**Background**

A distributor of radio-control models wants a ready-to-fly racing micro quadcopter, flown by the picture from an on-board camera. Its customers race in halls in winter and on grass in summer. The distributor reopens the price every year and sells spares itself, so it wants few different spares and quick repairs.

**Goals**

- 90 mm class, measured motor to motor across the diagonal.
- Static thrust of at least three times take-off weight on a full pack.
- Flight time of 0.055 h (3.3 minutes) at an average 45 W.
- Camera angle set by hand from level to at least 20° up.
- A usable picture at 80 m in the open, also when the craft banks.
- A square bump into a wall at 1 m/s must not stop a propeller. Outdoor racers must be able to leave off any wall protection without buying other screws.
- Propellers and wall protection change with hex keys, without soldering.
- The motors stop when the radio signal is lost, and the craft can then be found in grass.

**Constraints**

- 6,000 craft a year, at a works cost of US$60 without battery.
- Ready to fly, it fits a case space of 160 x 145 x 75 mm and weighs at most 110 g.
- It takes the distributor's battery: two cells, 7.4 V, 0.4 Ah, 28 A, 20 x 44 x 12.5 mm, 23 g, with a two-pin JST RCY plug.
- It takes the distributor's 2 inch (50 mm) propellers: 1.5 mm bore, two M2 screws 5 mm apart.
- Video transmitter of 25 mW at 5.8 GHz.
- Dry weather, 0 to 35 °C.
- The maker has general machining, sheet and plastics work, and electronics assembly. Outside firms supply castings, pressings, laminates, wire parts, rubber, finishing and stock model components.

## Design

**Four discs round a camera**

The class and the propeller are fixed, so I start in plan. Each motor stands 45 mm from the centre, and each propeller sweeps a 25 mm radius. The camera needs the nose, and its cage with screw heads reaches 9.7 mm either side of the centre line.

A square layout fails there. With the front arms at 45°, the motors stand 31.8 mm out and the blades come within 6.8 mm of the centre line, inside the cage. I swing the front arms to 35° from the cross axis. The motors move out to 36.9 mm and the blades pass at least 2.2 mm clear of the screw heads. If the rear arms did the same, front and rear motors would stand 51.6 mm apart, with 1.6 mm between the discs. At 46° the rear arms leave 8.5 mm. The result is a trapezium, wider in front, with a diagonal of 89.6 mm.

The boards go in the middle as a stack on a 20 x 20 mm M2 pattern: speed controller, flight controller, receiver. One large board would spread under the propellers. The boards stay at least 1.1 mm outside the blade circles. The battery hangs below the deck in a strap, because the antenna and the buzzer need the top. A 2.5 mm foam pad keeps the screw heads off the cells. The price is that the craft lands on its battery. A hard landing can crush the cells and set them alight, so they need a stiff skid beneath, sized by drop tests; it costs mass and height.

**Thrust from a 23 g pack**

I assume 88 g at take-off, so hover takes 22 g a rotor. I buy size 1104 outrunner motors, 7,500 rpm/V, wound and balanced, and set the propellers straight on their bells. Each motor gives 1.27 mN m/A x (6.2 - 0.4 A) = 7.4 mN m, which the propeller absorbs at 33,000 rpm. The voltage allows that speed: 8.4 V, less 25 A x 0.09 ohm in pack and leads, less 6.2 A x 0.25 ohm in the winding, leaves 4.6 V, or about 34,500 rpm. A reducer would add mass and gain nothing.

Shaft power is 7.4 mN m x 3,456 rad/s = 25.6 W. At 55% propeller efficiency, momentum theory gives about 100 g a rotor; at 45% it gives 87 g. That pull of 1 N reaches the motor's base through the clip under its lower bearing.

A punch from hover draws about 10 A a motor, and 40 A x 0.09 ohm pulls a full pack from 8.4 to 4.8 V. The gate drivers need 5 V, so a small step-up converter feeds them 9 V. The flight controller makes 5 V for camera, receiver and buzzer. A step-down converter can't do that from 4.8 V, and a punch could cut picture and radio, so the converter there must step up as well as down; the model still has a step-down one. In a punch on a low pack the new one will draw 2.25 W / (0.85 x 3.9 V) = 0.7 A, within its 1 A fuse.

**What the wall hits**

One moulding for frame and guards would save screws, but a cracked rail would scrap the whole frame. Full rings don't fit either: at this radius two neighbours would overlap, 71 mm across on 58.5 mm centres. So each motor gets its own guard, an open rail of 109° facing outward. The four are identical, so one mould makes 24,000 a year, and the distributor stocks one spare.

The guard is polycarbonate. Its rail stands 8.3 mm outside the blade tips on two struts about 3 x 3.4 mm. I estimate 4.5 N/mm for the pair. Stopping 88 g from 1 m/s then takes 20 N and 4.4 mm, a little over half the gap. At the foot that is 10 N x 19 mm / 5.4 mm³ = 35 MPa a strut, against a yield near 60.

The foot is clamped under the arm by the motor's own M2x5 screws. They enter the motor 1.5 mm with the guard fitted and 2.5 mm without it, still 0.6 mm short of the coils. The same screws therefore serve indoors and out.

The deck and its arms are one plate. Carbon laminate would be several times stronger and stiffer, but it costs much more, conducts, and screens radio. The motor leads lie along the arms and two aerials work close by. The cost aim settles it: phenolic laminate, routed, with no tooling to pay off. At 2.5 mm thick, the bump's 20 N acts 16.4 mm above the middle of an arm whose neck is 8.2 mm wide: 328 N mm / 8.54 mm³ = 38 MPa, against about 100. At 1.5 mm it would be about 110 MPa, and the arm would break.

**Picture and signal**

The camera and transmitter come as one bought unit, glued into a milled aluminium holder between two routed side plates, 1.5 mm thick. A fixed wedge would be simpler but gives one angle. Here the holder turns on its two lower screws, and the two upper ones run in curved slots and clamp it anywhere from 0 to 25°. Camera, holder and antenna weigh about 6 g, centred some 10 mm from the pivot, so a 100 g knock asks 60 N mm. Two screws at 75 N, with friction of 0.2 and a 10 mm radius, hold 300 N mm.

A straight wire aerial fades when the craft banks, so the video antenna is a three-lobed cloverleaf, which radiates circular polarisation. Each lobe is one wavelength, 52 mm. The antenna rides on the transmitter and tilts with it. The top plate is forked at the nose to let its stem swing, with 0.5 mm left at 25°.

The receiver's aerial has a bared end of 31 mm, a quarter wave at 2.4 GHz. It stands out behind the tail, below the rear propellers.

**Leads, assembly and service**

Three leads run twisted along each arm to pads on the lowest board. The battery lead leaves between the tail standoffs and is tied to the deck. The video harness is tied to a spacer, which keeps it from the front right propeller.

1. Each motor goes on its arm, with the guard beneath.
2. The boards go on layer by layer over threaded nylon spacers, and the harnesses are plugged in.
3. The camera cage is built on the bench and pressed into the deck: 6.06 mm tabs in 6.00 mm slots.
4. Four turned aluminium standoffs and the top plate close the frame and hold the cage down.
5. The antenna is soldered on, then propellers, pad, strap and battery follow.

For service, with the camera level, the top plate lifts over the buzzer and slides off toward the tail, since its fork is open at the nose. A propeller comes off with two screws, a guard with four.

**Against the brief**

- 90 mm class: met, 89.6 mm.
- Case space: met, 145 x 130 mm over the guards and about 63 mm high with the camera level, where the antenna stands tallest. That leaves 12 mm for the skid.
- 110 g: met on estimate at 88 g. The estimate may be several grams low and leaves out the skid, so the first craft goes on the scales.
- Thrust: to be tested. 400 g is 4.5 times 88 g; the poorer propeller figure still gives about 4.
- Flight time: to be tested. 45 W x 0.055 h = 2.5 Wh of the pack's 2.96 Wh.
- Camera angle: met, 0 to 25°.
- Picture at 80 m with 25 mW: to be tested.
- Bump at 1 m/s: to be tested. A wall dead ahead loads the ends of the front rails, their softest place. How far they give there must first be worked out against the 8.3 mm gap; if it is too far, the rails need thickening.
- Protection left off with the same screws: met.
- Propellers and guards changed with hex keys: met, sizes 1.3 and 1.5 mm.
- Quick repairs: a miss for a snapped arm, which takes a new deck and a rebuild.
- Battery and propellers: both fit, but the battery's plug is a miss, with 25 A through a 3 A rating.
- Signal loss: the motors stop, but so far the buzzer warns only of a low pack. It must be set to sound then too; both to be tested on the first craft.
- Dry use, 0 to 35 °C: to be tested at the hot end. I expect the motors to rise about 80 K over a full-throttle pack, to 115 °C. Ordinary neodymium magnets bear about 80 °C, so the motors must be ordered with a hotter grade.
- US$60: not costed; a priced parts list with assembly time must settle it before release. The phenolic plates, the single guard mould and the bought motors serve it.

These weak spots remain open:

- About 37 N straight up or down on one motor snaps its arm (100 MPa x 10.4 mm³ / 28 mm), and a new deck means rebuilding the craft. That is no quick repair: would the distributor pay for bolted-on arms?
- I estimate that an arm rings near 180 Hz, below the 267 Hz of hover, so low throttle passes through it. The gyroscope's filter must cope.
- The battery's plug is rated 3 A lasting, but 45 W is 6 A and full throttle 25 A. It will run warm, and takes full throttle only in bursts. So craft and pack need a plug rated for 25 A, and the distributor must agree to it, since the packs are its own.
- The pack has no main fuse, as on all such racers; pulling the plug isolates it. A short can still set it alight, so its lead needs a fuse that carries a punch's 40 A.
- A post can still reach a blade between two rails, which stand 40 mm or more apart. Only longer rails would narrow that.
- With the camera level, the lens stands 1.8 mm ahead of the side plates, which must reach further forward to shield it.
- The rear blades pass 1.5 mm from the tail standoffs. If they touch in the bump tests, the standoffs must move inward.

**A pack that can burn**

Several needs are still missed, and the model that follows has no remedy for them. The pack's skid needs a material, a thickness and a fixing that drop tests bear out. Its plug needs a 25 A type that the distributor agrees to. Both hold up release, as do the 5 V converter, the pack's fuse, the motors' hotter magnets, the buzzer's call on signal loss and the longer side plates. Bolted-on arms wait for the distributor's answer, and their joint would then have to be worked out.

design.py (build123d, millimetres) builds the pieces and their assembly, and ends with product, the parts list, where each made piece names the folder of its shop programs. Its other words: bodies: what moves as one, the first standing still; joins: how the copies of a body hold; joints: a tree, each at 0 in the pose drawn; holds_by: the pair that keeps a setting, or hand, or load; stops: copies that meet at the end of a range; cables: drawn only; order: each copy with the way it comes from, and how far; show: about six seconds of the product at work; in_place: wound, tied or threaded where it sits; yearly: how many are made in a year; spec: the ratings, loads, sizes and flows of such a product; turn: leaves its place by turning; drives: what moves each axis; balances: it walks, flies, swims or balances; tolerances: datums, sizes and fits that matter, by piece. Part 1 of 2:

FILE: design.py
"""A 90 mm brushless FPV racing quadcopter. The nose points to -y; the arms radiate from the middle of the board stack."""
from math import acos, copysign, cos, degrees, pi, radians, sin, sqrt, tan

from build123d import *


# Screws
M2, M2_PITCH, M2_CLEAR = 2.0, 0.4, 2.2
BUTTON_D, BUTTON_H, BUTTON_KEY = 3.5, 1.1, 1.3
FRAME_SCREW, MOTOR_SCREW, CAMERA_SCREW, STACK_SCREW, PROP_SCREW = 6, 5, 4, 5, 6
NUT_AF, NUT_H = 4.0, 1.6  # DIN 934

# Battery, under the deck
STRAP_T, STRAP_W = 1.0, 10.0
PACK_W, PACK_L, PACK_H, PACK_Y = 20.0, 44.0, 12.5, 8.0
PAD_T, PAD_W, PAD_L, PAD_R, PAD_Y = 2.5, 19.5, 38.0, 2.0, 6.0  # the foam covers the screw heads

# Bottom plate
DECK_T = 2.5
BELLY = STRAP_T + PACK_H + PAD_T
DECK = BELLY + DECK_T
ARM, FRONT_ARM, REAR_ARM = 45.0, -35.0, 46.0
WAIST, NOSE_W, NOSE_Y, TAIL_W, TAIL_Y = 14.5, 11.3, -36.5, 10.0, 25.6
ARM_ROOT = 5.0
MOTOR_PAD = [(-7.3, 4.1, 3), (-2.9, 9.3, 8), (6.8, 6.7, 16)]  # along the arm, across it, corner radius
PAD_TIP, TIP_HOLE_AT, TIP_HOLE = 14.2, 9.0, 2.5
CLIP_HOLE = 4.5
STRAP_X, STRAP_SLOT = (PACK_W + STRAP_T) / 2, (12.0, 1.6)
TIE_Y, TIE_HOLE, TAIL_NOTCH = 21.8, 2.2, (2.0, 1.2)
LEAD_D, LEADS_AT = 1.6, (23.5, 1.45)  # the battery leads in the tie: y, and height over the deck

# Standoffs and top plate
POST_D, POST_H, POST_EDGE, POST_THREAD, POST_PILOT = 3.5, 20.0, 0.15, 5.6, 6.8
POSTS = [(8.7, -20.0), (-8.7, -20.0), (5.0, 22.0), (-5.0, 22.0)]
ROOF, ROOF_T = DECK + POST_H, 1.2
ROOF_W, ROOF_NOSE, FORK_W, FORK_Y = 15.0, -37.2, 7.0, -19.5
WINDOW, WINDOW_Y = (10.6, 14.5), 8.0
SIDE_SLOT, SIDE_SLOT_Y = (12.0, 3.0), 9.0
CHEVRONS, CHEVRON_X, CHEVRON_ANGLE, CHEVRON_W = [(-2.2, 10.0), (-8.9, 8.0)], 9.6, 53.0, 1.7  # outer end's y, length

# Camera cage
CHEEK_T, CHEEK_BACK = 1.5, -23.7
FOOT_TAB_L, FOOT_TAB_Y, TOP_TAB_L, TOP_TAB_Y, RELIEF = 6.0, -29.2, 7.2, -30.2, 1.1
TAB_PRESS, NOTCH_PLAY, SLOT_PLAY = 0.06, 0.06, 0.1  # along their length the foot tabs are tight and the top tabs just free; across, the slots leave room for the sheet's thickness
PIVOT_Y, PIVOT_Z = -35.2, DECK + 6.7
TILT, TILT_MAX = 10.0, 25.0
HOLDER_W, HOLDER_H, HOLDER_T, HOLDER_WAIST, HOLDER_PITCH = 14.2, 14.4, 4.4, 12.0, 10.0
HOLDER_THREAD, HOLDER_PILOT = 3.1, 3.75
HOLDER_GROOVE_X, HOLDER_GROOVE_Z, HOLDER_GROOVE_R, LUG_X = 4.0, 7.4, 0.8, 4.4
LENS_D, LENS_SEAT, LENS_FRONT = 9.4, 9.5, 5.2
CHEEK_X = (HOLDER_W + CHEEK_T) / 2
VIDEO_W, VIDEO_T, SENSOR_AT, SENDER_AT, SENDER_TOP = 13.0, 0.8, 4.6, 7.6, 8.5

# Cloverleaf antenna, 5.8 GHz
STEM_X, STEM_D, STEM_H, BEAD_D, BEAD_AT = -2.5, 1.8, 10.0, 2.6, 3.2
STEM_LAP = 5.5  # the braid is soldered along the transmitter's ground pad for this length
RING_D, RING_T, RING_BORE = 4.6, 0.5, 1.9
WIRE_D, LOBE_START, LOBE_LEAN, LOBE_ANGLE = 0.8, 1.2, 55.0, 36.0
LOBE = [("FEED", 12.4), ("BEND", 96, 1.5), ("BEND", 80, 15.5), ("TURN", 8), ("BEND", 98, 1.5), ("FEED", 10.7)]  # with ring and bead, one wavelength of 52 mm

# Motor 1104, 7500 rpm/V, bought wound and balanced; heights from the arm. Its faces: four M2 on a 9 mm circle below, four M2 on a 5 mm circle and a 1.5 mm shaft above
MOTOR_D, MOTOR_H, MOTOR_PCD = 14.0, 12.5, 9.0
FLANGE_T, RIM_T, RIM_W, LEG_W, BASE_HUB, LEG_R = 2.0, 1.7, 0.8, 4.2, 7.4, 1.2
TUBE_D, TUBE_H, COLLAR_D, SHOULDER_BORE = 5.0, 8.2, 5.8, 3.3
BEARING_D, BEARING_W, INNER_RING = 4.0, 2.0, 2.3  # 681XZZ
STATOR_D, STATOR_H, STATOR_Z, YOKE_D = 11.0, 4.0, 4.0, 6.4  # over its insulating coat
TEETH, TOOTH_W, SHOE_T, SLOT_GAP = 9, 1.1, 0.5, 0.8
COIL_END, COIL_FROM, COIL_TO = 0.8, 3.3, 4.6
POLES, MAGNET_H, MAGNET_ARC, AIR_GAP = 12, 4.6, 24.0, 0.2
RING_Z, RING_H, RING_ID, RING_EDGE = 2.2, 7.0, 13.0, 0.25
CAP_Z = RING_Z + RING_H
SPIGOT_H, CAP_BORE, CAP_BOSS, BOSS_Z, CAP_ROOF, CAP_EDGE, NECK_D = 0.9, 12.0, 8.0, 9.4, 0.6, 0.4, 2.3
VENTS, VENT_L, VENT_H, VENT_Z, BREATHER = 6, 4.2, 1.5, 10.7, 1.4
SHAFT_D, SHAFT_FROM, SHAFT_TO, SHAFT_EDGE = 1.5, -1.5, 16.2, 0.2
SHIM_T, CLIP_T, CLIP_D, GROOVE_D, GROOVE_W = 0.2, 0.3, 3.2, 1.2, 0.34  # DIN 6799 size 1.2
MOTOR_KV, WINDING_OHMS, FULL_RPM, FULL_AMPS = 7500, 0.25, 33000, 6.2  # the resistance between two leads; speed and current at full throttle on a full pack

# Propeller, five blades: the stock 2 inch size for these motors, bought balanced
PROP_D, BLADES, HUB_H, HUB_TOP, HUB_FOOT, PROP_PCD, PROP_BORE = 50.0, 5, 4.3, 9.6, 11.8, 5.0, 1.55
PROP_HOLE, PIN_DRAFT = 2.15, 0.05
HEAD_SEAT_D, HEAD_SEAT_Z = 4.0, 3.9  # shallow seats under the two screw heads
BLADE = [(4, 2.0, 3.7, 0.7, 1.1), (8, 3.1, 3.76, 0.56, 1.0), (13, 3.85, 3.8, 0.5, 0.85), (19, 4.15, 3.8, 0.5, 0.75), (25.5, 3.9, 3.74, 0.54, 0.65)]  # radius, half width, heights of nose and tail, thickness
BLADE_CAMBER, BLADE_TAIL = 0.04, 0.3  # camber as a share of the width, and the trailing edge's thickness

# Guard; heights from the underside of the arm
FOOT_D, FOOT_T = 15.0, 2.8
FOOT_BORE, FOOT_SINK_D, FOOT_RECESS = 4.4, 3.9, 6.6
FOOT_SINK = 1.8  # the motor screws enter the motor 1.5 mm, and 2.5 mm if the guard is left off: 0.6 short of the coils
BOWL_X, BOWL_Z, BOWL_R = 14.0, 18.9, 19.5  # the struts and the rail's inner face follow this arc
STRUT_ANGLE, STRUT_W, STRUT_CROWN, STRUT_KEEL = 25.0, 3.0, 0.55, 2.85
ROOT_X, ROOT_W, ROOT_KEEL = 6.5, 4.8, 2.05  # under the arm the struts fan out into the foot
RAIL_ARC, RAIL_W, RAIL_FROM, RAIL_SHOULDER, RAIL_TO = 109.0, 2.2, 16.1, 18.3, 19.2
GUSSET_W, GUSSET_T, GUSSET_FROM, GUSSET_BLEND = 11.5, 1.7, 9.3, 4.0

# Board stack on the 20 x 20 M2 pattern
STACK, BOARD, ESC_W, BOARD_CORNER = 20.0, 27.0, 30.0, 2.0
ESC_T, FC_T, RX_T = 1.0, 1.0, 0.8
SPACER_D, SPACERS = 4.0, (4.0, 6.0, 4.5)
SPACER_THREADS, SPACER_STUDS = (3.2, 4.0, 3.6), (4.0, 4.0, 3.0)  # each spacer screws onto the stud below it
ESC_Z = DECK + SPACERS[0]
FC_Z = ESC_Z + ESC_T + SPACERS[1]
RX_Z = FC_Z + FC_T + SPACERS[2]
PHASE_X, PHASE_PITCH = 13.7, 2.7
PHASE_Y = [(k + 0.5) * PHASE_PITCH for k in range(3)]
POWER_X, POWER_Y = 2.0, 11.3
BUZZER_W, BUZZER_H, BUZZER_Y = 9.6, 6.0, 8.7
USB_Y, VIDEO_Y, AERIAL_AT = -0.5, 2.5, (6.0, 12.3)
SH_DEPTH, SH_H, SH_GRIP = 4.25, 2.9, 2.0  # JST SH, 1.0 pitch
SH_MOUTH, USB_MOUTH = BOARD / 2 - 0.6, BOARD / 2 + 0.3

# Cable ties, and the receiver's aerial: a coaxial lead whose last quarter wave is bared
TIE_W, TIE_T, TIE_HEAD = 1.4, 0.5, 2.2
COAX_D, AERIAL_D, AERIAL_L = 0.8, 0.45, 31.0
AERIAL_POST, AERIAL_Z, AERIAL_FEED, AERIAL_SLEEVE = POSTS[3], DECK + 5, 7.0, 2.0  # the screen ends 7 mm behind the standoff
SIGNAL_D, VIDEO_POST, VIDEO_TIE_Z = 0.5, (-STACK / 2, -STACK / 2), ESC_Z + ESC_T + 2.8

# Battery plugs, JST RCY at 2.5 pitch
RCY_L, RCY_W, RCY_T, RCY_IN, RCY_OUT = 19.0, 6.4, 4.0, 9.5, 4.5
RCY_AT, RCY_HEADING, RCY_DIP = (33.0, 10.5), -45.0, 14.0

# Rotors, numbered as the flight controller has them: name, the arm's direction, the propeller's angle, 1 anticlockwise or -1, quarter turns from propeller to screws
ROTORS = [("rear right", 180 - REAR_ARM, 79, -1, 1), ("front right", 180 - FRONT_ARM, 127, 1, 1), ("rear left", REAR_ARM, 128, 1, 1), ("front left", FRONT_ARM, 107, -1, 1)]

UP = (Align.CENTER, Align.CENTER, Align.MIN)
DOWN = (Align.CENTER, Align.CENTER, Align.MAX)


def polar(radius, angle, across=0.0):
    """The point at a radius along a direction, and so far to the left of it."""
    c, s = cos(radians(angle)), sin(radians(angle))
    return radius * c - across * s, radius * s + across * c


def outline(corners):
    """A flat face from its corners (x, y) or (x, y, radius)."""
    points, ends, edges = [Vector(*c[:2]) for c in corners], [], []
    for k, (p, corner) in enumerate(zip(points, corners)):
        a, b = (points[k - 1] - p).normalized(), (points[(k + 1) % len(points)] - p).normalized()
        radius, half = corner[2] if len(corner) > 2 else 0, acos(max(-1, min(1, a.dot(b)))) / 2
        ends.append((p + a * (radius / tan(half)), p + (a + b).normalized() * (radius / sin(half) - radius), p + b * (radius / tan(half))) if radius else (p,))
    for here, after in zip(ends, ends[1:] + ends[:1]):
        if len(here) == 3:
            edges.append(Edge.make_three_point_arc(*here))
        if (after[0] - here[-1]).length > 1e-6:
            edges.append(Edge.make_line(here[-1], after[0]))
    face = Face(Wire(edges))
    return face if face.normal_at().Z > 0 else -face


def both_sides(half):
    """Corners of one side, followed by their mirror image about x = 0."""
    return half + [(-c[0], *c[1:]) for c in half[::-1] if c[0]]


def turned(corners):
    """A lathe profile (radius, height) in the XZ plane."""
    return Plane.XZ * outline(corners)


# ---------------------------------------------------------------- Frame

ARMS = [rotor[1] for rotor in ROTORS]
STACK_HOLES = [(x * STACK / 2, y * STACK / 2) for x in (1, -1) for y in (-1, 1)]
MOTOR_HOLES = [polar(MOTOR_PCD / 2, 45 + 90 * k) for k in range(4)]


def arm_outline(angle, start, end):
    """Corners of one arm, from the body at x = start round the motor pad and back to the body at x = end."""
    def root(x, across, radius):
        return (*polar((x + across * sin(radians(angle))) / cos(radians(angle)), angle, across), radius)
    return [root(start[0], -ARM_ROOT, start[1]), *[(*polar(ARM + a, angle, -c), r) for a, c, r in MOTOR_PAD], (*polar(ARM + PAD_TIP, angle), 3),
            *[(*polar(ARM + a, angle, c), r) for a, c, r in MOTOR_PAD[::-1]], root(end[0], ARM_ROOT, end[1])]


def make_bottom_plate():
    notch_w, notch_d = TAIL_NOTCH
    side = [(NOSE_W, NOSE_Y, 3.5), *arm_outline(FRONT_ARM, (NOSE_W, 2.0), (WAIST, 6)), *arm_outline(REAR_ARM, (WAIST, 6), (TAIL_W, 1.2)),
            (TAIL_W, TAIL_Y, 3), (notch_w + 0.8, TAIL_Y, 1), (notch_w - 0.6, TAIL_Y - notch_d, 1.2)]
    with BuildPart() as plate:
        with BuildSketch():
            add(outline(both_sides(side)))
            for angle in ARMS:
                with Locations(Location(polar(ARM, angle), angle)):
                    Circle(CLIP_HOLE / 2, mode=Mode.SUBTRACT)
                    with Locations(*MOTOR_HOLES):
                        Circle(M2_CLEAR / 2, mode=Mode.SUBTRACT)
                    with Locations((TIP_HOLE_AT, 0)):
                        Circle(TIP_HOLE / 2, mode=Mode.SUBTRACT)
            with Locations(*STACK_HOLES, *POSTS):
                Circle(M2_CLEAR / 2, mode=Mode.SUBTRACT)
            with Locations((0, TIE_Y)):
                Circle(TIE_HOLE / 2, mode=Mode.SUBTRACT)
            with Locations((STRAP_X, 0), (-STRAP_X, 0)):
                SlotOverall(*STRAP_SLOT, rotation=90, mode=Mode.SUBTRACT)
            with Locations((CHEEK_X, FOOT_TAB_Y), (-CHEEK_X, FOOT_TAB_Y)):
                Rectangle(CHEEK_T + SLOT_PLAY, FOOT_TAB_L - RELIEF, mode=Mode.SUBTRACT)
                with GridLocations(0, FOOT_TAB_L - RELIEF, 1, 2):
                    SlotCenterToCenter(CHEEK_T + SLOT_PLAY + 0.2, RELIEF, mode=Mode.SUBTRACT)  # reliefs for the tabs' corners
        extrude(amount=DECK_T)
    return plate.part


def make_top_plate():
    seat, reach, inset = CHEEK_X + (CHEEK_T + SLOT_PLAY) / 2, (TOP_TAB_L + NOTCH_PLAY) / 2, 0.3 * RELIEF
    side = [(FORK_W - 2.5, FORK_Y, 1.5), (FORK_W, FORK_Y - 2.5, 1.5), (FORK_W, TOP_TAB_Y + reach, 0.2), (seat, TOP_TAB_Y + reach), (seat, TOP_TAB_Y - reach),
            (FORK_W, TOP_TAB_Y - reach, 0.2), (FORK_W, ROOF_NOSE, 1), (NOSE_W, ROOF_NOSE, 2.5), (NOSE_W, -15.5, 4), (ROOF_W, -10, 5), (ROOF_W, 14.5, 5), (NOSE_W, 19, 3), (NOSE_W, TAIL_Y, 3)]
    with BuildPart() as plate:
        with BuildSketch():
            add(outline(both_sides(side)))
            with Locations(*POSTS):
                Circle(M2_CLEAR / 2, mode=Mode.SUBTRACT)
            with Locations((0, TOP_TAB_Y)):
                with GridLocations(2 * (seat - inset), 2 * (reach - inset), 2, 2):
                    Circle(RELIEF / 2, mode=Mode.SUBTRACT)
            with Locations((0, WINDOW_Y)):
                RectangleRounded(*WINDOW, 1.2, mode=Mode.SUBTRACT)
            with Locations((STACK / 2, SIDE_SLOT_Y), (-STACK / 2, SIDE_SLOT_Y)):
                SlotOverall(*SIDE_SLOT, rotation=90, mode=Mode.SUBTRACT)
            for y, length in CHEVRONS:
                back, down = polar(length / 2, CHEVRON_ANGLE)
                with Locations(*[Location((hand * (CHEVRON_X - back), y - down), hand * CHEVRON_ANGLE) for hand in (1, -1)]):
                    SlotCenterToCenter(length, CHEVRON_W, mode=Mode.SUBTRACT)
        extrude(amount=ROOF_T)
    return plate.part


def make_side_plate():
    """Lies flat: x runs toward the tail from the camera's pivot, y is up."""
    low, high, back = DECK - PIVOT_Z, ROOF - PIVOT_Z, CHEEK_BACK - PIVOT_Y
    foot, top, toe, tab = FOOT_TAB_Y - PIVOT_Y, TOP_TAB_Y - PIVOT_Y, (FOOT_TAB_L + TAB_PRESS) / 2, TOP_TAB_L / 2
    edge = [(1.2, low, 0), (foot - toe, low), (foot - toe, low - DECK_T + 0.2, 0.4), (foot + toe, low - DECK_T + 0.2, 0.4), (foot + toe, low), (back, low, 0.3),
            (back, high, 0.3), (top + tab, high), (top + tab, high + ROOF_T, 0.3), (top - tab, high + ROOF_T, 0.3), (top - tab, high),
            (-3.4, high, 2.8), (-3.4, 7.6, 3), (1.8, 4.4, 0.9), (-3.3, 2.4, 3), (-3.3, -2.6, 4)]
    roots = [(foot + hand * (toe + RELIEF / 2 - 0.15), low + 0.1) for hand in (1, -1)] + [(top + hand * (tab + RELIEF / 2 - 0.15), high - 0.1) for hand in (1, -1)]
    with BuildPart() as plate:
        with BuildSketch():
            add(outline(edge))
            with Locations(*roots):
                Circle(RELIEF / 2, mode=Mode.SUBTRACT)  # reliefs at the tabs' roots
            Circle(M2_CLEAR / 2, mode=Mode.SUBTRACT)
            with BuildLine(mode=Mode.PRIVATE) as swing:
                CenterArc((0, 0), HOLDER_PITCH, 90 - TILT_MAX + 0.4, TILT_MAX - 0.8)
            SlotArc(swing.line.edge(), M2_CLEAR, mode=Mode.SUBTRACT)
            with Locations((6.4, -2.8)):
                Circle(2.6, mode=Mode.SUBTRACT)
            with Locations((5.9, 3.2)):
                RectangleRounded(5.0, 3.8, 1.2, mode=Mode.SUBTRACT)
        extrude(amount=CHEEK_T)
    return plate.part


def make_standoff():
    with BuildPart() as post:
        Cylinder(POST_D / 2, POST_H, align=UP)
        chamfer(post.edges().filter_by(GeomType.CIRCLE), POST_EDGE)
        Cylinder(M2 / 2, POST_THREAD, align=UP, mode=Mode.SUBTRACT)
        Cylinder((M2 - M2_PITCH) / 2, POST_PILOT, align=UP, mode=Mode.SUBTRACT)
        with Locations((0, 0, POST_H)):
            Cylinder(M2 / 2, POST_THREAD, align=DOWN, mode=Mode.SUBTRACT)
            Cylinder((M2 - M2_PITCH) / 2, POST_PILOT, align=DOWN, mode=Mode.SUBTRACT)
    return post.part


def make_button_screw(length):
    """M2 button head with a 1.3 mm hexagon socket."""
    with BuildPart() as screw:
        with BuildSketch(Plane.XZ):
            with BuildLine():
                Polyline((0.9, BUTTON_H), (0, BUTTON_H), (0, -length), (M2 / 2 - 0.24, -length), (M2 / 2, 0.24 - length), (M2 / 2, 0), (BUTTON_D / 2, 0), (BUTTON_D / 2, 0.25))
                RadiusArc((BUTTON_D / 2, 0.25), (0.9, BUTTON_H), -1.6)
            make_face()
        revolve(axis=Axis.Z)
        with BuildSketch(Plane.XY.offset(BUTTON_H)):
            RegularPolygon(BUTTON_KEY / 2, 6, major_radius=False)
        extrude(amount=-0.8, mode=Mode.SUBTRACT)
    return screw.part


def make_cap_screw():
    """ISO 4762 M2."""
    with BuildPart() as screw:
        revolve(turned([(0, -PROP_SCREW), (0.76, -PROP_SCREW), (1, 0.24 - PROP_SCREW), (1, 0), (1.9, 0), (1.9, 1.8), (1.75, 2), (0, 2)]), Axis.Z)
        with BuildSketch(Plane.XY.offset(2)):
            RegularPolygon(0.75, 6, major_radius=False)
        extrude(amount=-1.1, mode=Mode.SUBTRACT)
    return screw.part


def make_nut():
    with BuildPart() as nut:
        with BuildSketch():
            RegularPolygon(NUT_AF / 2, 6, major_radius=False)
            Circle(M2 / 2, mode=Mode.SUBTRACT)
        extrude(amount=NUT_H)
    return nut.part


def make_spacer(height, thread, stud):
    """Round nylon spacer, tapped below, with a stud above."""
    with BuildPart() as spacer:
        revolve(turned([(0, thread), (M2 / 2, thread), (M2 / 2, 0), (SPACER_D / 2, 0), (SPACER_D / 2, height), (M2 / 2, height),
                        (M2 / 2, height + stud - 0.2), (M2 / 2 - 0.2, height + stud), (0, height + stud)]), Axis.Z)
    return spacer.part


def make_sleeve(outer, bore, height):
    with BuildPart() as sleeve:
        with BuildSketch():
            Circle(outer / 2)
            Circle(bore / 2, mode=Mode.SUBTRACT)
        extrude(amount=height)
    return sleeve.part


# ---------------------------------------------------------------- Guard and propeller

def bowl(out, z):
    """Distance from the motor's axis, at height z, of the guard's arc moved outward by out."""
    return BOWL_X + sqrt((BOWL_R + out) ** 2 - (BOWL_Z - z) ** 2), z


def strut_section(x, width, keel):
    floor = BOWL_Z - BOWL_R
    return Plane.YZ.offset(x) * outline(both_sides([(width / 2 - 0.2, floor - keel, 0.5), (width / 2, floor + STRUT_CROWN, 0.6)]))


def make_guard():
    """x points out along the arm."""
    top, outer = RAIL_FROM + 1.4, bowl(RAIL_W, RAIL_FROM)[0]
    with BuildPart(mode=Mode.PRIVATE) as gusset:
        with BuildSketch(Plane.XZ):
            with BuildLine():
                ThreePointArc(bowl(0, GUSSET_FROM), bowl(0, GUSSET_FROM + 2), bowl(0, RAIL_FROM))
                ThreePointArc(bowl(GUSSET_T, GUSSET_FROM), bowl(GUSSET_T, GUSSET_FROM + 2), bowl(GUSSET_T, RAIL_FROM))
                Line(bowl(0, GUSSET_FROM), bowl(GUSSET_T, GUSSET_FROM))
                Line(bowl(0, RAIL_FROM), bowl(GUSSET_T, RAIL_FROM))
            make_face()
        revolve(axis=Axis.Z)
        with BuildSketch(Plane.YZ):
            add(outline(both_sides([(STRUT_W / 2 - 0.5, GUSSET_FROM + 0.3), (STRUT_W / 2 + 0.1, RAIL_FROM - 4.3, GUSSET_BLEND), (GUSSET_W / 2 - 0.2, RAIL_FROM - 0.2, GUSSET_BLEND),
                                    (GUSSET_W / 2 + 4, RAIL_FROM + 0.2)])))
        extrude(amount=2 * BOWL_R, mode=Mode.INTERSECT)
    with BuildPart(mode=Mode.PRIVATE) as strut:
        knee = strut_section(BOWL_X, STRUT_W, STRUT_KEEL)
        loft([strut_section(ROOT_X, ROOT_W, ROOT_KEEL), knee], ruled=True)
        revolve(knee, Axis((BOWL_X, 0, BOWL_Z), (0, -1, 0)), degrees(acos((BOWL_Z - top) / BOWL_R)))
        with Locations(Location((0, 0, -5), 180)):  # the keel runs out under the rail
            Cone(outer - 0.8, outer, RAIL_TO + 5, align=UP, mode=Mode.INTERSECT)
    with BuildPart() as guard:
        with BuildSketch(Plane.XZ.rotated((0, 0, -RAIL_ARC / 2))):
            with BuildLine():
                ThreePointArc(bowl(0, RAIL_FROM), bowl(0, RAIL_FROM + 1), bowl(0, RAIL_SHOULDER))
                ThreePointArc(bowl(0, RAIL_SHOULDER), (bowl(RAIL_W / 2, RAIL_SHOULDER)[0], RAIL_TO), bowl(RAIL_W, RAIL_SHOULDER))
                ThreePointArc(bowl(RAIL_W, RAIL_SHOULDER), bowl(RAIL_W, RAIL_FROM + 1), bowl(RAIL_W, RAIL_FROM))
                Line(bowl(RAIL_W, RAIL_FROM), bowl(0, RAIL_FROM))
            make_face()
        revolve(axis=Axis.Z, revolution_arc=RAIL_ARC)
        for hand in (1, -1):  # the rail's ends taper from below and are broken above
            with BuildSketch(Plane.YZ.rotated((0, 0, hand * RAIL_ARC / 2))):
                Polygon(*[(hand * y, z) for y, z in ((-6, RAIL_FROM - 0.2), (1, RAIL_FROM - 0.2), (1, RAIL_TO + 0.3), (-1.2, RAIL_TO + 0.3), (0.2, RAIL_SHOULDER + 0.1),
                                                    (0.2, RAIL_SHOULDER - 0.4), (-0.6, RAIL_FROM + 1.2))[::hand]], align=None)
            extrude(amount=2 * BOWL_R, mode=Mode.SUBTRACT)
        with Locations(Rot(0, 0, STRUT_ANGLE), Rot(0, 0, -STRUT_ANGLE)):
            add(gusset.part)
            add(strut.part)
        Cylinder(FOOT_D / 2, FOOT_T, align=DOWN)
        Cylinder(FOOT_BORE / 2, FOOT_T, align=DOWN, mode=Mode.SUBTRACT)
        with Locations(*MOTOR_HOLES):
            Cylinder(M2_CLEAR / 2, FOOT_T, align=DOWN, mode=Mode.SUBTRACT)
        with BuildSketch(Plane.XY.offset(-FOOT_T)):
            with Locations(*MOTOR_HOLES):
                Circle(FOOT_SINK_D / 2)
            Circle(FOOT_RECESS / 2)
            with PolarLocations(0, 4):
                add(outline([(4.3, 0, 0.4), (6.4, -1.5, 0.4), (6.4, 1.5, 0.4)]))
        extrude(amount=FOOT_SINK, mode=Mode.SUBTRACT)
    return guard.part


def mean_line(hand, row, s, above=0.0):
    """The point on a blade's camber line at the share s of its width from the nose; hand 1 turns anticlockwise."""
    x, half, lead, trail, _ = row
    return Vector(x, hand * half * (1 - 2 * s), lead + (trail - lead) * s + 8 * BLADE_CAMBER * half * s * (1 - s) + above)


def blade_section(hand, row):
    """An aerofoil of the NACA four-digit kind: a round nose, thickest at a third of the chord, running out to a thin trailing edge."""
    def skin(u):
        s = u * u
        half = 5 * (row[4] - 0.3 * BLADE_TAIL) * (0.2969 * abs(u) - 0.126 * s - 0.3516 * s ** 2 + 0.2843 * s ** 3 - 0.1036 * s ** 4) + s * BLADE_TAIL / 2
        return mean_line(hand, row, s, copysign(half, u))
    steps = [k / 6 for k in range(-6, 7)]
    return Face(Wire([Edge.make_spline([skin(u) for u in steps], parameters=steps), Edge.make_line(skin(1), skin(-1))]))


def under_blade(hand, row, margin, floor):
    """The section of what lies under a blade's camber line, a margin wider and flaring down to a floor."""
    past = margin / (2 * row[1])
    nose, middle, tail = (mean_line(hand, row, s) for s in (-past, 0.5, 1 + past))
    feet = [Vector(p.X, p.Y + copysign(0.06 * (p.Z - floor), p.Y), floor) for p in (tail, nose)]
    return Face(Wire([Edge.make_three_point_arc(nose, middle, tail), *Wire.make_polygon([tail, *feet, nose], close=False).edges()]))


def make_propeller(hand):
    with BuildPart(mode=Mode.PRIVATE) as blade:
        loft([blade_section(hand, row) for row in BLADE])
        Cylinder(PROP_D / 2, 3 * HUB_H, mode=Mode.INTERSECT)
    with BuildPart(mode=Mode.PRIVATE) as root:
        loft([under_blade(hand, row, 0.3, -0.5) for row in BLADE[:2]], ruled=True)
        Cone(HUB_FOOT / 2 + 0.05, HUB_FOOT / 2 + 0.15, HUB_H, align=UP, mode=Mode.INTERSECT)
    with BuildPart() as prop:
        revolve(turned([(PROP_BORE / 2 + PIN_DRAFT, 0), (HUB_FOOT / 2, 0), (HUB_FOOT / 2 - 0.05, 0.5), (HUB_TOP / 2, HUB_H, 0.4), (PROP_BORE / 2, HUB_H)]), Axis.Z)
        with PolarLocations(0, BLADES):
            add(root.part)
            add(blade.part)
        with PolarLocations(PROP_PCD / 2, 4):
            Cone(PROP_HOLE / 2 + PIN_DRAFT, PROP_HOLE / 2, HUB_H, align=UP, mode=Mode.SUBTRACT)
        with Locations((0, PROP_PCD / 2, HEAD_SEAT_Z), (0, -PROP_PCD / 2, HEAD_SEAT_Z)):
            Cone(HEAD_SEAT_D / 2, HEAD_SEAT_D / 2 + PIN_DRAFT, 1, align=UP, mode=Mode.SUBTRACT)
    return prop.part


# ---------------------------------------------------------------- Motor

def base_notch():
    """The gap between two legs of the motor base, on +x."""
    side = LEG_W / sqrt(2)
    return outline([(BASE_HUB / 2, side - BASE_HUB / 2, LEG_R), (MOTOR_D / 2 + 1, side - MOTOR_D / 2 - 1), (MOTOR_D / 2 + 1, MOTOR_D / 2 + 1 - side), (BASE_HUB / 2, BASE_HUB / 2 - side, LEG_R)])


def make_motor_base():
    r, seat, land = MOTOR_D / 2, BEARING_D / 2, SHOULDER_BORE / 2
    skin = [(r, 0), (r, RIM_T - 0.2), (r - 0.2, RIM_T), (r - RIM_W, RIM_T), (r - RIM_W - FLANGE_T + RIM_T, FLANGE_T), (COLLAR_D / 2, FLANGE_T), (COLLAR_D / 2, STATOR_Z), (TUBE_D / 2, STATOR_Z), (TUBE_D / 2, TUBE_H)]
    bore = [(seat, TUBE_H), (seat, TUBE_H - BEARING_W), (land, TUBE_H - BEARING_W), (land, BEARING_W), (seat, BEARING_W), (seat, 0)]
    with BuildPart() as base:
        revolve(turned(skin + bore), Axis.Z)
        with BuildSketch():
            with PolarLocations(0, 4):
                add(base_notch())
            with Locations(*MOTOR_HOLES):
                Circle(M2 / 2)
        extrude(amount=FLANGE_T, mode=Mode.SUBTRACT)
    return base.part


def stator_slot():
    """The slot between two teeth, on +x."""
    half, shoe = 180 / TEETH, STATOR_D / 2 - SHOE_T
    side = [polar(sqrt((YOKE_D / 2) ** 2 - (TOOTH_W / 2) ** 2), half, -TOOTH_W / 2), (*polar(shoe - 0.2, half, -TOOTH_W / 2), 0.15), (shoe + 0.05, SLOT_GAP / 2), (STATOR_D / 2 + 0.5, SLOT_GAP / 2)]
    side[0] = (*side[0], 0.2)
    return side + [(c[0], -c[1], *c[2:]) for c in side[::-1]]


def make_stator_core():
    """The bonded stack of laminations in its epoxy coat."""
    with BuildPart() as core:
        with BuildSketch():
            Circle(STATOR_D / 2)
            Circle(TUBE_D / 2, mode=Mode.SUBTRACT)
            with PolarLocations(0, TEETH):
                add(outline(stator_slot()), mode=Mode.SUBTRACT)
        extrude(amount=STATOR_H)
    return core.part


def make_winding():
    """Nine coils and the ring of their crossovers; z = 0 under the stack."""
    stack, spread = STATOR_H, tan(pi / TEETH)
    with BuildPart(mode=Mode.PRIVATE) as coil:
        for radius in (COIL_FROM, COIL_TO):
            with BuildSketch(Plane.YZ.offset(radius)):
                with Locations((0, stack / 2)):
                    RectangleRounded(2 * radius * spread - 0.2, stack + 2 * COIL_END, 0.9)
        loft()
        with Locations((0, 0, stack / 2)):
            Box(STATOR_D, TOOTH_W, stack, mode=Mode.SUBTRACT)
    with BuildPart() as winding:
        revolve(turned([(COIL_FROM - 0.25, -COIL_END - 0.1), (COIL_FROM + 0.3, -COIL_END - 0.1), (COIL_FROM + 0.3, -0.4), (COIL_FROM - 0.25, -0.4)]), Axis.Z)
        with PolarLocations(0, TEETH, 180 / TEETH):
            add(coil.part)
    return winding.part


def make_magnet():
    inner = STATOR_D / 2 + AIR_GAP
    with BuildPart() as magnet:
        revolve(turned([(inner, 0), (RING_ID / 2, 0), (RING_ID / 2, MAGNET_H), (inner, MAGNET_H)]), Axis.Z, MAGNET_ARC)
    return magnet.part


def make_flux_ring():
    with BuildPart() as ring:
        revolve(turned([(RING_ID / 2, 0), (MOTOR_D / 2 - RING_EDGE, 0), (MOTOR_D / 2, RING_EDGE), (MOTOR_D / 2, RING_H), (RING_ID / 2, RING_H)]), Axis.Z)
    return ring.part


def make_bell_cap():
    """Heights as in the motor. The neck bears on the upper bearing's inner ring."""
    rim, under = CAP_Z - SPIGOT_H, MOTOR_H - CAP_ROOF
    with BuildPart() as cap:
        revolve(turned([(SHAFT_D / 2, TUBE_H), (NECK_D / 2, TUBE_H), (NECK_D / 2, BOSS_Z), (CAP_BOSS / 2, BOSS_Z), (CAP_BOSS / 2, under), (CAP_BORE / 2, under),
                        (CAP_BORE / 2, rim), (RING_ID / 2, rim), (RING_ID / 2, CAP_Z), (MOTOR_D / 2, CAP_Z), (MOTOR_D / 2, MOTOR_H - CAP_EDGE),
                        (MOTOR_D / 2 - CAP_EDGE, MOTOR_H), (SHAFT_D / 2, MOTOR_H)]), Axis.Z)
        with Locations((0, 0, BOSS_Z)):
            with PolarLocations(PROP_PCD / 2, 4):
                Cylinder(M2 / 2, MOTOR_H, align=UP, mode=Mode.SUBTRACT)
            with PolarLocations((CAP_BOSS + CAP_BORE) / 4, VENTS):
                Cylinder(BREATHER / 2, MOTOR_H, align=UP, mode=Mode.SUBTRACT)
        for k in range(VENTS):
            with BuildSketch(Plane.YZ.rotated((0, 0, 360 / VENTS * k)).offset(CAP_BORE / 2 - 0.6)):
                with Locations((0, VENT_Z)):
                    SlotOverall(VENT_L, VENT_H)
            extrude(amount=2, mode=Mode.SUBTRACT)
    return cap.part


GROOVE_TOP = GROOVE_W - CLIP_T - SHIM_T


def make_shaft():
    r, g = SHAFT_D / 2, GROOVE_D / 2
    with BuildPart() as shaft:
        revolve(turned([(0, SHAFT_FROM), (r - SHAFT_EDGE, SHAFT_FROM), (r, SHAFT_FROM + SHAFT_EDGE), (r, GROOVE_TOP - GROOVE_W), (g, GROOVE_TOP - GROOVE_W), (g, GROOVE_TOP), (r, GROOVE_TOP),
                        (r, SHAFT_TO - SHAFT_EDGE), (r - SHAFT_EDGE, SHAFT_TO), (0, SHAFT_TO)]), Axis.Z)
    return shaft.part


def make_outer_ring():
    """With its shields."""
    r, race, lip = BEARING_D / 2, BEARING_D / 2 - 0.3, INNER_RING / 2 + 0.04
    with BuildPart() as ring:
        revolve(turned([(lip, 0.1), (race, 0.1), (race, 0), (r - 0.1, 0), (r, 0.1), (r, BEARING_W - 0.1), (r - 0.1, BEARING_W), (race, BEARING_W), (race, BEARING_W - 0.1), (lip, BEARING_W - 0.1)]), Axis.Z)
    return ring.part


def make_clip():
    with BuildPart() as clip:
        with BuildSketch():
            Circle(CLIP_D / 2)
            Circle(GROOVE_D / 2, mode=Mode.SUBTRACT)
            Polygon((0, -0.5), (0.5, -0.5), (CLIP_D / 2, -0.9), (CLIP_D / 2, 0.9), (0.5, 0.5), (0, 0.5), align=None, mode=Mode.SUBTRACT)
        extrude(amount=CLIP_T)
    return clip.part


# ---------------------------------------------------------------- Camera: the lens looks along -y, from the middle of the holder

def holder_face():
    """The holder as seen from the front, without its grooves."""
    w, h, lug = HOLDER_W / 2, HOLDER_H / 2, HOLDER_PITCH / 2 - HOLDER_T / 2
    return outline(both_sides([(w, -h), (w, -lug), (HOLDER_WAIST / 2, -lug, 1.05), (HOLDER_WAIST / 2, lug, 1.05), (w, lug), (w, h)]))


def make_camera_holder():
    with BuildPart() as holder:
        with BuildSketch(Plane.XZ):
            add(holder_face())
            Circle(LENS_SEAT / 2, mode=Mode.SUBTRACT)
            with GridLocations(2 * HOLDER_GROOVE_X, 2 * HOLDER_GROOVE_Z, 2, 2):
                Circle(HOLDER_GROOVE_R, mode=Mode.SUBTRACT)
        extrude(amount=HOLDER_T / 2, both=True)
        for hand in (1, -1):
            with BuildSketch(Plane.YZ.offset(hand * HOLDER_W / 2)):  # the lugs are rounded about their screws
                Rectangle(2 * HOLDER_T, 2 * HOLDER_H)
                SlotCenterToCenter(HOLDER_PITCH, HOLDER_T, rotation=90, mode=Mode.SUBTRACT)
            extrude(amount=hand * (LUG_X - HOLDER_W / 2), mode=Mode.SUBTRACT)
            for d, depth in ((M2, HOLDER_THREAD), (M2 - M2_PITCH, HOLDER_PILOT)):
                with BuildSketch(Plane.YZ.offset(hand * HOLDER_W / 2)):
                    with GridLocations(0, HOLDER_PITCH, 1, 2):
                        Circle(d / 2)
                extrude(amount=-hand * depth, mode=Mode.SUBTRACT)
    return holder.part


def make_lens():
    """Lens head, barrel and mount."""
    r = LENS_D / 2
    with BuildPart() as lens:
        revolve(outline([(0, 1.0 - LENS_FRONT), (1.9, 1.0 - LENS_FRONT), (1.9, 0.6 - LENS_FRONT), (2.8, 0.6 - LENS_FRONT), (3.1, -LENS_FRONT), (r, -LENS_FRONT, 0.4), (r, -HOLDER_T / 2 - 0.9),
                         (r - 0.5, -HOLDER_T / 2 - 0.9), (r - 0.5, -HOLDER_T / 2 - 0.3), (r, -HOLDER_T / 2 - 0.3), (r, HOLDER_T / 2), (0, HOLDER_T / 2)]), Axis.Y)
        with BuildSketch(Plane.XZ.offset(-HOLDER_T / 2)):
            RectangleRounded(10.5, 10.5, 1)
        extrude(amount=HOLDER_T / 2 - SENSOR_AT)
    return lens.part


def make_lens_glass():
    with BuildPart() as glass:
        with BuildSketch():
            with BuildLine():
                Polyline((0, 0.1 - LENS_FRONT), (0, 1.0 - LENS_FRONT), (1.9, 1.0 - LENS_FRONT), (1.9, 0.65 - LENS_FRONT))
                TangentArc((0, 0.1 - LENS_FRONT), (1.9, 0.65 - LENS_FRONT), tangent=(1, 0))
            make_face()
        revolve(axis=Axis.Y)
    return glass.part


def make_video_boards():
    """The sensor board and the transmitter board with their chips and the pins between them."""
    half = VIDEO_W / 2
    with BuildPart() as boards:
        for at, top in ((SENSOR_AT, half), (SENDER_AT, SENDER_TOP)):
            with Locations((0, at + VIDEO_T / 2, (top - half) / 2)):
                Box(VIDEO_W, VIDEO_T, top + half)
        with Locations(*[(x, (SENSOR_AT + VIDEO_T + SENDER_AT) / 2, -1.5) for x in (1 - half, half - 1)]):
            Box(1.3, SENDER_AT - SENSOR_AT - VIDEO_T, 5.1)
        with Locations((0, SENSOR_AT + VIDEO_T + 0.45, -1.5)):
            Box(6, 0.9, 6)
        with Locations(*[(x, SENSOR_AT + VIDEO_T + 0.4, half - 1.4) for x in (-5.2, 0.2, 2.6)]):
            Box(1.6, 0.8, 0.8)
        with Locations(*[(x, SENSOR_AT - 0.3, half - 0.6) for x in (-4.5, -1.5, 1.5, 4.5)]):
            Box(1.0, 0.6, 0.6)
    return boards.part


def make_video_shield():
    """The transmitter's screening can."""
    with BuildPart() as shield:
        with Locations((0, SENDER_AT + VIDEO_T + 0.6, 1.5)):
            Box(10.5, 1.2, 9)
        fillet(shield.edges().filter_by(Axis.Y), 0.5)
    return shield.part


def make_channel_button():
    with BuildPart() as button:
        with Locations((3.6, SENDER_AT - 0.8, SENDER_TOP - 1.8)):
            Box(3.6, 1.6, 2.2)
        with Locations((3.6, SENDER_AT - 0.8, SENDER_TOP - 0.7)):
            Cylinder(0.6, 0.6, align=UP)
    return button.part


LOBE_HEADING, LOBE_TOWARD = (1, 0, 0), (0, *polar(1, LOBE_LEAN))
LOBE_PLACES = [Location((0, 0, STEM_H + RING_T + WIRE_D / 2), LOBE_ANGLE + 120 * k) for k in range(3)]


def lobe_path():
    at, heading, toward, edges = Vector(LOBE_START, 0, 0), Vector(LOBE_HEADING), Vector(LOBE_TOWARD), []
    for word, amount, *radius in LOBE:
        if word == "TURN":
            toward = toward.rotate(Axis((0, 0, 0), heading), amount)
            continue
        if word == "FEED":
            edges.append(Edge.make_line(at, at + heading * amount))
        else:
            a = radians(amount)
            edges.append(Edge.make_three_point_arc(*[at + (heading * sin(t) + toward * (1 - cos(t))) * radius[0] for t in (0, a / 2, a)]))
            heading, toward = heading * cos(a) + toward * sin(a), toward * cos(a) - heading * sin(a)
        at = edges[-1] @ 1
    return Wire(edges)


def make_antenna_lobe():
    with BuildPart() as lobe:
        with BuildSketch(Plane.YZ.offset(LOBE_START)):
            Circle(WIRE_D / 2)
        sweep(path=lobe_path())
    return lobe.part


def make_antenna_ring():
    return make_sleeve(RING_D, RING_BORE, RING_T)


def make_antenna_stem():
    """RG178 with its braid bared and tinned, the solder that laps it onto the transmitter, and the bead on its core that takes the lobes' upper ends; z = 0 at the board's edge."""
    bead, end = STEM_H + RING_T + WIRE_D / 2 + BEAD_AT, lobe_path().edges()[-1]
    with BuildPart() as stem:
        Cylinder(STEM_D / 2, STEM_H + RING_T + 1.2, align=UP)
        Cylinder(STEM_D / 2, STEM_LAP, align=DOWN)
        with BuildSketch():
            Polygon((-0.8, 0), (0.8, 0), (1.4, STEM_D / 2), (-1.4, STEM_D / 2), align=None)
        extrude(amount=-STEM_LAP)
        Cylinder(0.45, bead, align=UP)
        with Locations((0, 0, bead)):
            Sphere(BEAD_D / 2)
        with Locations(*[place * Location(Plane(end @ 1, z_dir=end % 1)) for place in LOBE_PLACES]):
            Cylinder(WIRE_D / 2 + 0.02, 2, align=DOWN, mode=Mode.SUBTRACT)
    return stem.part


# ---------------------------------------------------------------- Boards, sockets and battery

def board_corners(width, inset=0.0):
    x, y = width / 2 - inset, BOARD / 2 - inset
    return both_sides([(x - BOARD_CORNER, -y), (x, BOARD_CORNER - y), (x, y - BOARD_CORNER), (x - BOARD_CORNER, y)])


def make_board(width, thickness):
    with BuildPart() as board:
        with BuildSketch():
            add(outline(board_corners(width)))
            with Locations(*STACK_HOLES):
                Circle(M2_CLEAR / 2, mode=Mode.SUBTRACT)
        extrude(amount=thickness)
    return board.part


def make_speed_controller():
    return make_board(ESC_W, ESC_T)


def make_flight_controller():
    return make_board(BOARD, FC_T)


def make_receiver():
    return make_board(BOARD, RX_T)


def make_buzzer():
    with BuildPart() as buzzer:
        Box(BUZZER_W, BUZZER_W, BUZZER_H, align=UP)
        chamfer(buzzer.edges().filter_by(Axis.Z).group_by(Axis.Y)[-1].sort_by(Axis.X)[0], 1.5)
        with Locations((0, 0, BUZZER_H)):
            Cylinder(0.75, 1.5, align=DOWN, mode=Mode.SUBTRACT)
    return buzzer.part


def make_usb_socket():
    """Micro USB B; its mouth is at y = 0 and faces -y."""
    with BuildPart() as socket:
        extrude(Plane.XZ * outline(both_sides([(2.8, 0, 0.3), (3.75, 1.0, 0.3), (3.75, 2.45, 0.5)])), 5, dir=(0, 1, 0))
        extrude(Plane.XZ * outline(both_sides([(2.7, 0.3), (3.45, 1.1), (3.45, 2.15)])), 3.5, dir=(0, 1, 0), mode=Mode.SUBTRACT)
        with Locations((0, 2.2, 1.55)):
            Box(5, 2.8, 0.6)
    return socket.part


def make_sh_socket(ways):
    """JST SH side entry; its mouth is at y = 0 and faces -y. The ribs key the plug."""
    with BuildPart() as socket:
        with Locations((0, SH_DEPTH / 2, 0)):
            Box(ways + 2, SH_DEPTH, SH_H, align=UP)
        extrude(Plane.XZ * sh_key(ways, -0.015), 3.0, dir=(0, 1, 0), mode=Mode.SUBTRACT)
    return socket.part


def sh_key(ways, play):
    w = ways / 2 + 0.2 + play
    return outline(both_sides([(w, 0.5 - play), (w, 1.5 - play), (w + 0.35, 1.5 - play), (w + 0.35, 2.4 + play)]))


def make_sh_plug(ways):
    with BuildPart() as plug:
        extrude(Plane.XZ * sh_key(ways, 0), 3.0, dir=(0, 1, 0))
        with Locations((0, -SH_GRIP / 2, SH_H / 2)):
            Box(ways + 1, SH_GRIP, SH_H - 0.1)
        with BuildSketch(Plane.XZ.offset(SH_GRIP)):
            with Locations((0, SH_H / 2)):
                with GridLocations(1, 0, ways, 1):
                    Rectangle(0.7, 1.1)
        extrude(amount=-1.2, mode=Mode.SUBTRACT)
    return plug.part


def make_rcy_socket():
    """The craft's side; the wires enter at x = 0."""
    with BuildPart() as socket:
        with Locations((RCY_L / 2, 0, 0)):
            Box(RCY_L, RCY_T - 0.4, RCY_W - 0.4)
        with Locations((RCY_L - 5, 0, 0)):
            Box(10, RCY_T, RCY_W)
        with Locations((RCY_L - RCY_IN / 2, 0, 0)):
            Box(RCY_IN, RCY_T - 1.23, RCY_W - 1.23, mode=Mode.SUBTRACT)
        with Locations((2, 0, 1.25), (2, 0, -1.25)):
            Box(4, 2, 2, mode=Mode.SUBTRACT)
    return socket.part


def make_rcy_plug():
    with BuildPart() as plug:
        with Locations((RCY_L + (RCY_OUT - RCY_IN) / 2, 0, 0)):
            Box(RCY_IN + RCY_OUT, RCY_T - 1.2, RCY_W - 1.2)
        with Locations(*[(RCY_L + RCY_OUT - 2, 0, z) for z in (1.25, -1.25)]):
            Box(4, 2, 2, mode=Mode.SUBTRACT)
    return plug.part


def make_balance_plug():
    """JST XH, three ways; the wires enter at y = 0."""
    with BuildPart() as plug:
        with Locations((0, 3.75, 0)):
            Box(8.2, 7.5, 4.1, align=UP)
        with Locations(*[(x, 1.5, 2) for x in (-2.5, 0, 2.5)]):
            Box(1.8, 3, 2.4, mode=Mode.SUBTRACT)
    return plug.part


def make_battery():
    with BuildPart() as pack:
        Box(PACK_W, PACK_L, PACK_H, align=UP)
        fillet(pack.edges(), 2)
    return pack.part


def make_battery_pad():
    with BuildPart() as pad:
        with BuildSketch():
            RectangleRounded(PAD_W, PAD_L, PAD_R)
        extrude(amount=PAD_T)
    return pad.part


def make_strap():
    """Round the battery, up through the deck's slots and over the deck."""
    # Its ends overlap by 20 mm under the battery, where it is drawn as one loop
    def loop(out):
        return outline(both_sides([(PACK_W / 2 + out, STRAP_T - out, 2 + out), (PACK_W / 2 + out, DECK + out, 0.3 + out)]))
    with BuildPart() as strap:
        with BuildSketch(Plane.XZ):
            add(loop(STRAP_T))
            add(loop(0), mode=Mode.SUBTRACT)
        extrude(amount=STRAP_W / 2, both=True)
    return strap.part


def make_cable_tie():
    """A figure of eight: through the tail's hole, round its notch and over the battery leads; z = 0 on the deck."""
    front, back = TIE_Y + TIE_HOLE / 2 - 0.35, TAIL_Y - TAIL_NOTCH[1]
    def loop(out):
        return outline([(front - out, -DECK_T - out, 0.05 + out), (back + out, -DECK_T - out, 0.05 + out), (back + out, 0.05 + out, 0.05 + out), (front - out, 0.05 + out, 0.05 + out)])
    with BuildPart() as tie:
        with BuildSketch(Plane.YZ):
            add(loop(0.5))
            add(loop(0), mode=Mode.SUBTRACT)
        extrude(amount=0.7, both=True)
        with BuildSketch(Plane.XZ.offset(-LEADS_AT[0])):
            with Locations((0, LEADS_AT[1])):
                SlotOverall(2 * LEAD_D + 1.2, LEAD_D + 1.1)
                SlotOverall(2 * LEAD_D + 0.2, LEAD_D + 0.1, mode=Mode.SUBTRACT)
        extrude(amount=0.7, both=True)
        with Locations((-1.6, LEADS_AT[0], LEADS_AT[1] + LEAD_D / 2 + 0.1)):
            Box(2.2, 2.2, 1.8, align=UP)
    return tie.part


def make_post_tie(post, lead, tail=0.0):
    """Round a post and the lead on its +x side. A tail that is left on points to +y, beside the lead."""
    with BuildPart() as tie:
        with BuildSketch():
            for out, mode in ((TIE_T, Mode.ADD), (0, Mode.SUBTRACT)):
                with Locations((lead / 2, 0)):
                    SlotCenterToCenter(lead, post + 2 * out, mode=mode)
        extrude(amount=TIE_W / 2, both=True)
        with Locations((post / 2 - 0.6, post / 2 + 1.1, 0) if tail else (-post / 2 - 1.1, 0, 0)):
            Box(TIE_HEAD - 0.4, TIE_HEAD - 0.4, TIE_HEAD)
        if tail:
            with Locations(((post - TIE_T) / 2, (post / 2 + 1.1 + tail) / 2, 0)):
                Box(TIE_T, tail - post / 2 - 1.1, TIE_W)
    return tie.part


# ---------------------------------------------------------------- Places

MOTORS = [Location((*polar(ARM, angle), DECK), angle) for angle in ARMS]
PROPS = [Location((*polar(ARM, angle), DECK + MOTOR_H), turn) for _, angle, turn, _, _ in ROTORS]
BELLS = [prop * Location((0, 0, -MOTOR_H), 90 * rotor[4]) for prop, rotor in zip(PROPS, ROTORS)]
CAMERA = Pos(0, PIVOT_Y, PIVOT_Z) * Rot(-TILT, 0, 0) * Pos(0, 0, HOLDER_PITCH / 2)
ANTENNA = CAMERA * Pos(STEM_X, SENDER_AT - STEM_D / 2, SENDER_TOP)
FLIP = Rot(0, 180, 0)
VIDEO_PORT = Location((-SH_MOUTH, VIDEO_Y, FC_Z + FC_T), -90)
USB_PORT = Location((USB_MOUTH, USB_Y, FC_Z + FC_T), 90)
DRIVE_PORTS = [Pos(0, -SH_MOUTH, z) * FLIP for z in (ESC_Z, FC_Z)]
RADIO_PORTS = [Location((0, SH_MOUTH, z), 180) * FLIP for z in (FC_Z, RX_Z)]
RCY_Z = (RCY_L + RCY_OUT) * sin(radians(RCY_DIP)) + (RCY_W - 1.2) / 2 * cos(radians(RCY_DIP))
RCY = Location((*RCY_AT, RCY_Z), RCY_HEADING) * Rot(0, RCY_DIP, 0)
BALANCE = Pos(-PACK_W / 2 - STRAP_T - 0.2, 7, 4.1) * Rot(0, -90, 0)
SLEEVE_AT, SLEEVE_L, SLEEVE_D = -13.4, 4.2, 2.6
AERIAL = Pos(*AERIAL_POST, AERIAL_Z)


def at(place, *point):
    return (place * Pos(*point)).position

if __name__ == "__main__":
    standoff, cheek, guard, base, core, winding = make_standoff(), make_side_plate(), make_guard(), make_motor_base(), make_stator_core(), make_winding()
    cap, ring, magnet, shaft, clip, lobe = make_bell_cap(), make_flux_ring(), make_magnet(), make_shaft(), make_clip(), make_antenna_lobe()
    outer, inner, shim = make_outer_ring(), make_sleeve(INNER_RING, SHAFT_D, BEARING_W), make_sleeve(INNER_RING + 0.2, SHAFT_D + 0.05, SHIM_T)
    prop_cw, prop_ccw, cap_screw, nut, lead_sleeve = make_propeller(-1), make_propeller(1), make_cap_screw(), make_nut(), make_sleeve(SLEEVE_D, SLEEVE_D - 0.4, SLEEVE_L)
    frame_screw, motor_screw, camera_screw, stack_screw = (make_button_screw(length) for length in (FRAME_SCREW, MOTOR_SCREW, CAMERA_SCREW, STACK_SCREW))
    spacers = [make_spacer(*sizes) for sizes in zip(SPACERS, SPACER_THREADS, SPACER_STUDS)]
    socket4, plug4, socket6, plug6 = make_sh_socket(4), make_sh_plug(4), make_sh_socket(6), make_sh_plug(6)
    seats = (0, TUBE_H - BEARING_W)
    assembly = Compound(children=[
        Pos(0, 0, BELLY) * make_bottom_plate(),  # Bottom plate-1
        Pos(0, 0, ROOF) * make_top_plate(),  # Top plate-1
        *[Location(Plane.YZ.offset(x - CHEEK_T / 2)) * Pos(PIVOT_Y, PIVOT_Z) * cheek for x in (CHEEK_X, -CHEEK_X)],  # Side plate
        *[Pos(x, y, DECK) * standoff for x, y in POSTS],  # Standoff
        *[Pos(x, y, BELLY) * FLIP * frame_screw for x, y in POSTS],  # Frame screw
        *[Pos(x, y, ROOF + ROOF_T) * frame_screw for x, y in POSTS],  # Frame screw
        *[motor * Pos(0, 0, -DECK_T) * guard for motor in MOTORS],  # Guard
        *[motor * Pos(x, y, FOOT_SINK - FOOT_T - DECK_T) * FLIP * motor_screw for motor in MOTORS for x, y in MOTOR_HOLES],  # Motor screw
        *[motor * base for motor in MOTORS],  # Motor base
        *[motor * Pos(0, 0, STATOR_Z) * core for motor in MOTORS],  # Stator core
        *[motor * Pos(0, 0, STATOR_Z) * winding for motor in MOTORS],  # Stator winding
        *[motor * Pos(0, 0, z) * outer for motor in MOTORS for z in seats],  # Bearing outer ring
        *[bell * Pos(0, 0, z) * inner for bell in BELLS for z in seats],  # Bearing inner ring
        *[bell * shaft for bell in BELLS],  # Motor shaft
        *[bell * cap for bell in BELLS],  # Bell cap
        *[bell * Pos(0, 0, RING_Z) * ring for bell in BELLS],  # Rotor ring
        *[bell * Location((0, 0, CAP_Z - SPIGOT_H - MAGNET_H), 360 / POLES * k) * magnet for bell in BELLS for k in range(POLES)],  # Rotor magnet
        *[bell * Pos(0, 0, -SHIM_T) * shim for bell in BELLS],  # Shim
        *[bell * Pos(0, 0, GROOVE_TOP - GROOVE_W) * clip for bell in BELLS],  # Shaft clip
        *[motor * Pos(SLEEVE_AT, 0, SLEEVE_D / 2) * Rot(0, 90, 0) * lead_sleeve for motor in MOTORS],  # Lead sleeve
        *[prop * prop_cw for prop, rotor in zip(PROPS, ROTORS) if rotor[3] < 0],  # Propeller CW
        *[prop * prop_ccw for prop, rotor in zip(PROPS, ROTORS) if rotor[3] > 0],  # Propeller CCW
        *[bell * Pos(x * PROP_PCD / 2, 0, MOTOR_H + HEAD_SEAT_Z) * cap_screw for bell in BELLS for x in (1, -1)],  # Propeller screw
        *[Pos(x, y, BELLY) * FLIP * stack_screw for x, y in STACK_HOLES],  # Stack screw
        *[Pos(x, y, DECK) * spacers[0] for x, y in STACK_HOLES],  # Lower spacer
        *[Pos(x, y, ESC_Z + ESC_T) * spacers[1] for x, y in STACK_HOLES],  # Middle spacer
        *[Pos(x, y, FC_Z + FC_T) * spacers[2] for x, y in STACK_HOLES],  # Upper spacer
        *[Pos(x, y, RX_Z + RX_T) * nut for x, y in STACK_HOLES],  # Stack nut
        Pos(0, 0, ESC_Z) * make_speed_controller(),  # Speed controller board-1
        Pos(0, 0, FC_Z) * make_flight_controller(),  # Flight controller board-1
        Pos(0, 0, RX_Z) * make_receiver(),  # Receiver board-1
        Pos(0, BUZZER_Y, RX_Z + RX_T) * make_buzzer(),  # Buzzer-1
        USB_PORT * make_usb_socket(),  # USB socket-1
        *[port * socket4 for port in (VIDEO_PORT, *RADIO_PORTS)],  # Four way socket
        *[port * plug4 for port in (VIDEO_PORT, *RADIO_PORTS)],  # Four way plug
        *[port * socket6 for port in DRIVE_PORTS],  # Six way socket
        *[port * plug6 for port in DRIVE_PORTS],  # Six way plug
        CAMERA * make_camera_holder(),  # Camera holder-1
        *[CAMERA * Pos(x * (CHEEK_X + CHEEK_T / 2), 0, z * HOLDER_PITCH / 2) * Rot(0, 90 * x, 0) * camera_screw for z in (-1, 1) for x in (1, -1)],  # Camera screw
        CAMERA * make_lens(),  # Camera lens-1
        CAMERA * make_lens_glass(),  # Lens glass-1
        CAMERA * make_video_boards(),  # Video unit-1
        CAMERA * make_video_shield(),  # Transmitter can-1
        CAMERA * make_channel_button(),  # Channel button-1
        ANTENNA * make_antenna_stem(),  # Antenna stem-1
        ANTENNA * Pos(0, 0, STEM_H) * make_antenna_ring(),  # Antenna ring-1
        *[ANTENNA * place * lobe for place in LOBE_PLACES],  # Antenna lobe
        Pos(0, PAD_Y, BELLY - PAD_T) * make_battery_pad(),  # Battery pad-1
        Pos(0, PACK_Y, STRAP_T) * make_battery(),  # Battery-1
        make_strap(),  # Battery strap-1
        Pos(0, 0, DECK) * make_cable_tie(),  # Cable tie-1
        AERIAL * make_post_tie(POST_D, COAX_D + 0.05, AERIAL_FEED + AERIAL_L),  # Aerial tie-1
        AERIAL * Pos(POST_D / 2 - 0.1, AERIAL_FEED + 0.5, 0) * Rot(-90, 0, 0) * make_sleeve(AERIAL_SLEEVE, AERIAL_SLEEVE - 0.4, AERIAL_L),  # Aerial sleeve-1
        Location((*VIDEO_POST, VIDEO_TIE_Z), 180) * make_post_tie(SPACER_D, 2 * SIGNAL_D + 0.1),  # Video lead tie-1
        RCY * make_rcy_socket(),  # Power socket-1
        RCY * make_rcy_plug(),  # Battery plug-1
        BALANCE * make_balance_plug(),  # Balance plug-1
    ])


# ---------------------------------------------------------------- Wiring

RED, YELLOW, BLACK, WHITE = "#e0281e rubber", "#f2d21b rubber", "black rubber", "white rubber"


def wire(d, finish, points, start=None, end=None, bodies=()):
    """A cable through points on the frame; bodies names those of its last points that ride on something else."""
    points, names = [Vector(p) for p in points], ["frame"] * (len(points) - len(bodies)) + list(bodies)
    steps = [(b - a).normalized() for a, b in zip(points, points[1:])]
    ways = [Vector(start) if start else steps[0], *[a + b for a, b in zip(steps, steps[1:])], Vector(end) if end else steps[-1]]
    return {"d": d, "finish": finish, "through": [[name, [round(v, 2) for v in p], [round(v, 3) for v in way.normalized()]] for name, p, way in zip(names, points, ways)]}
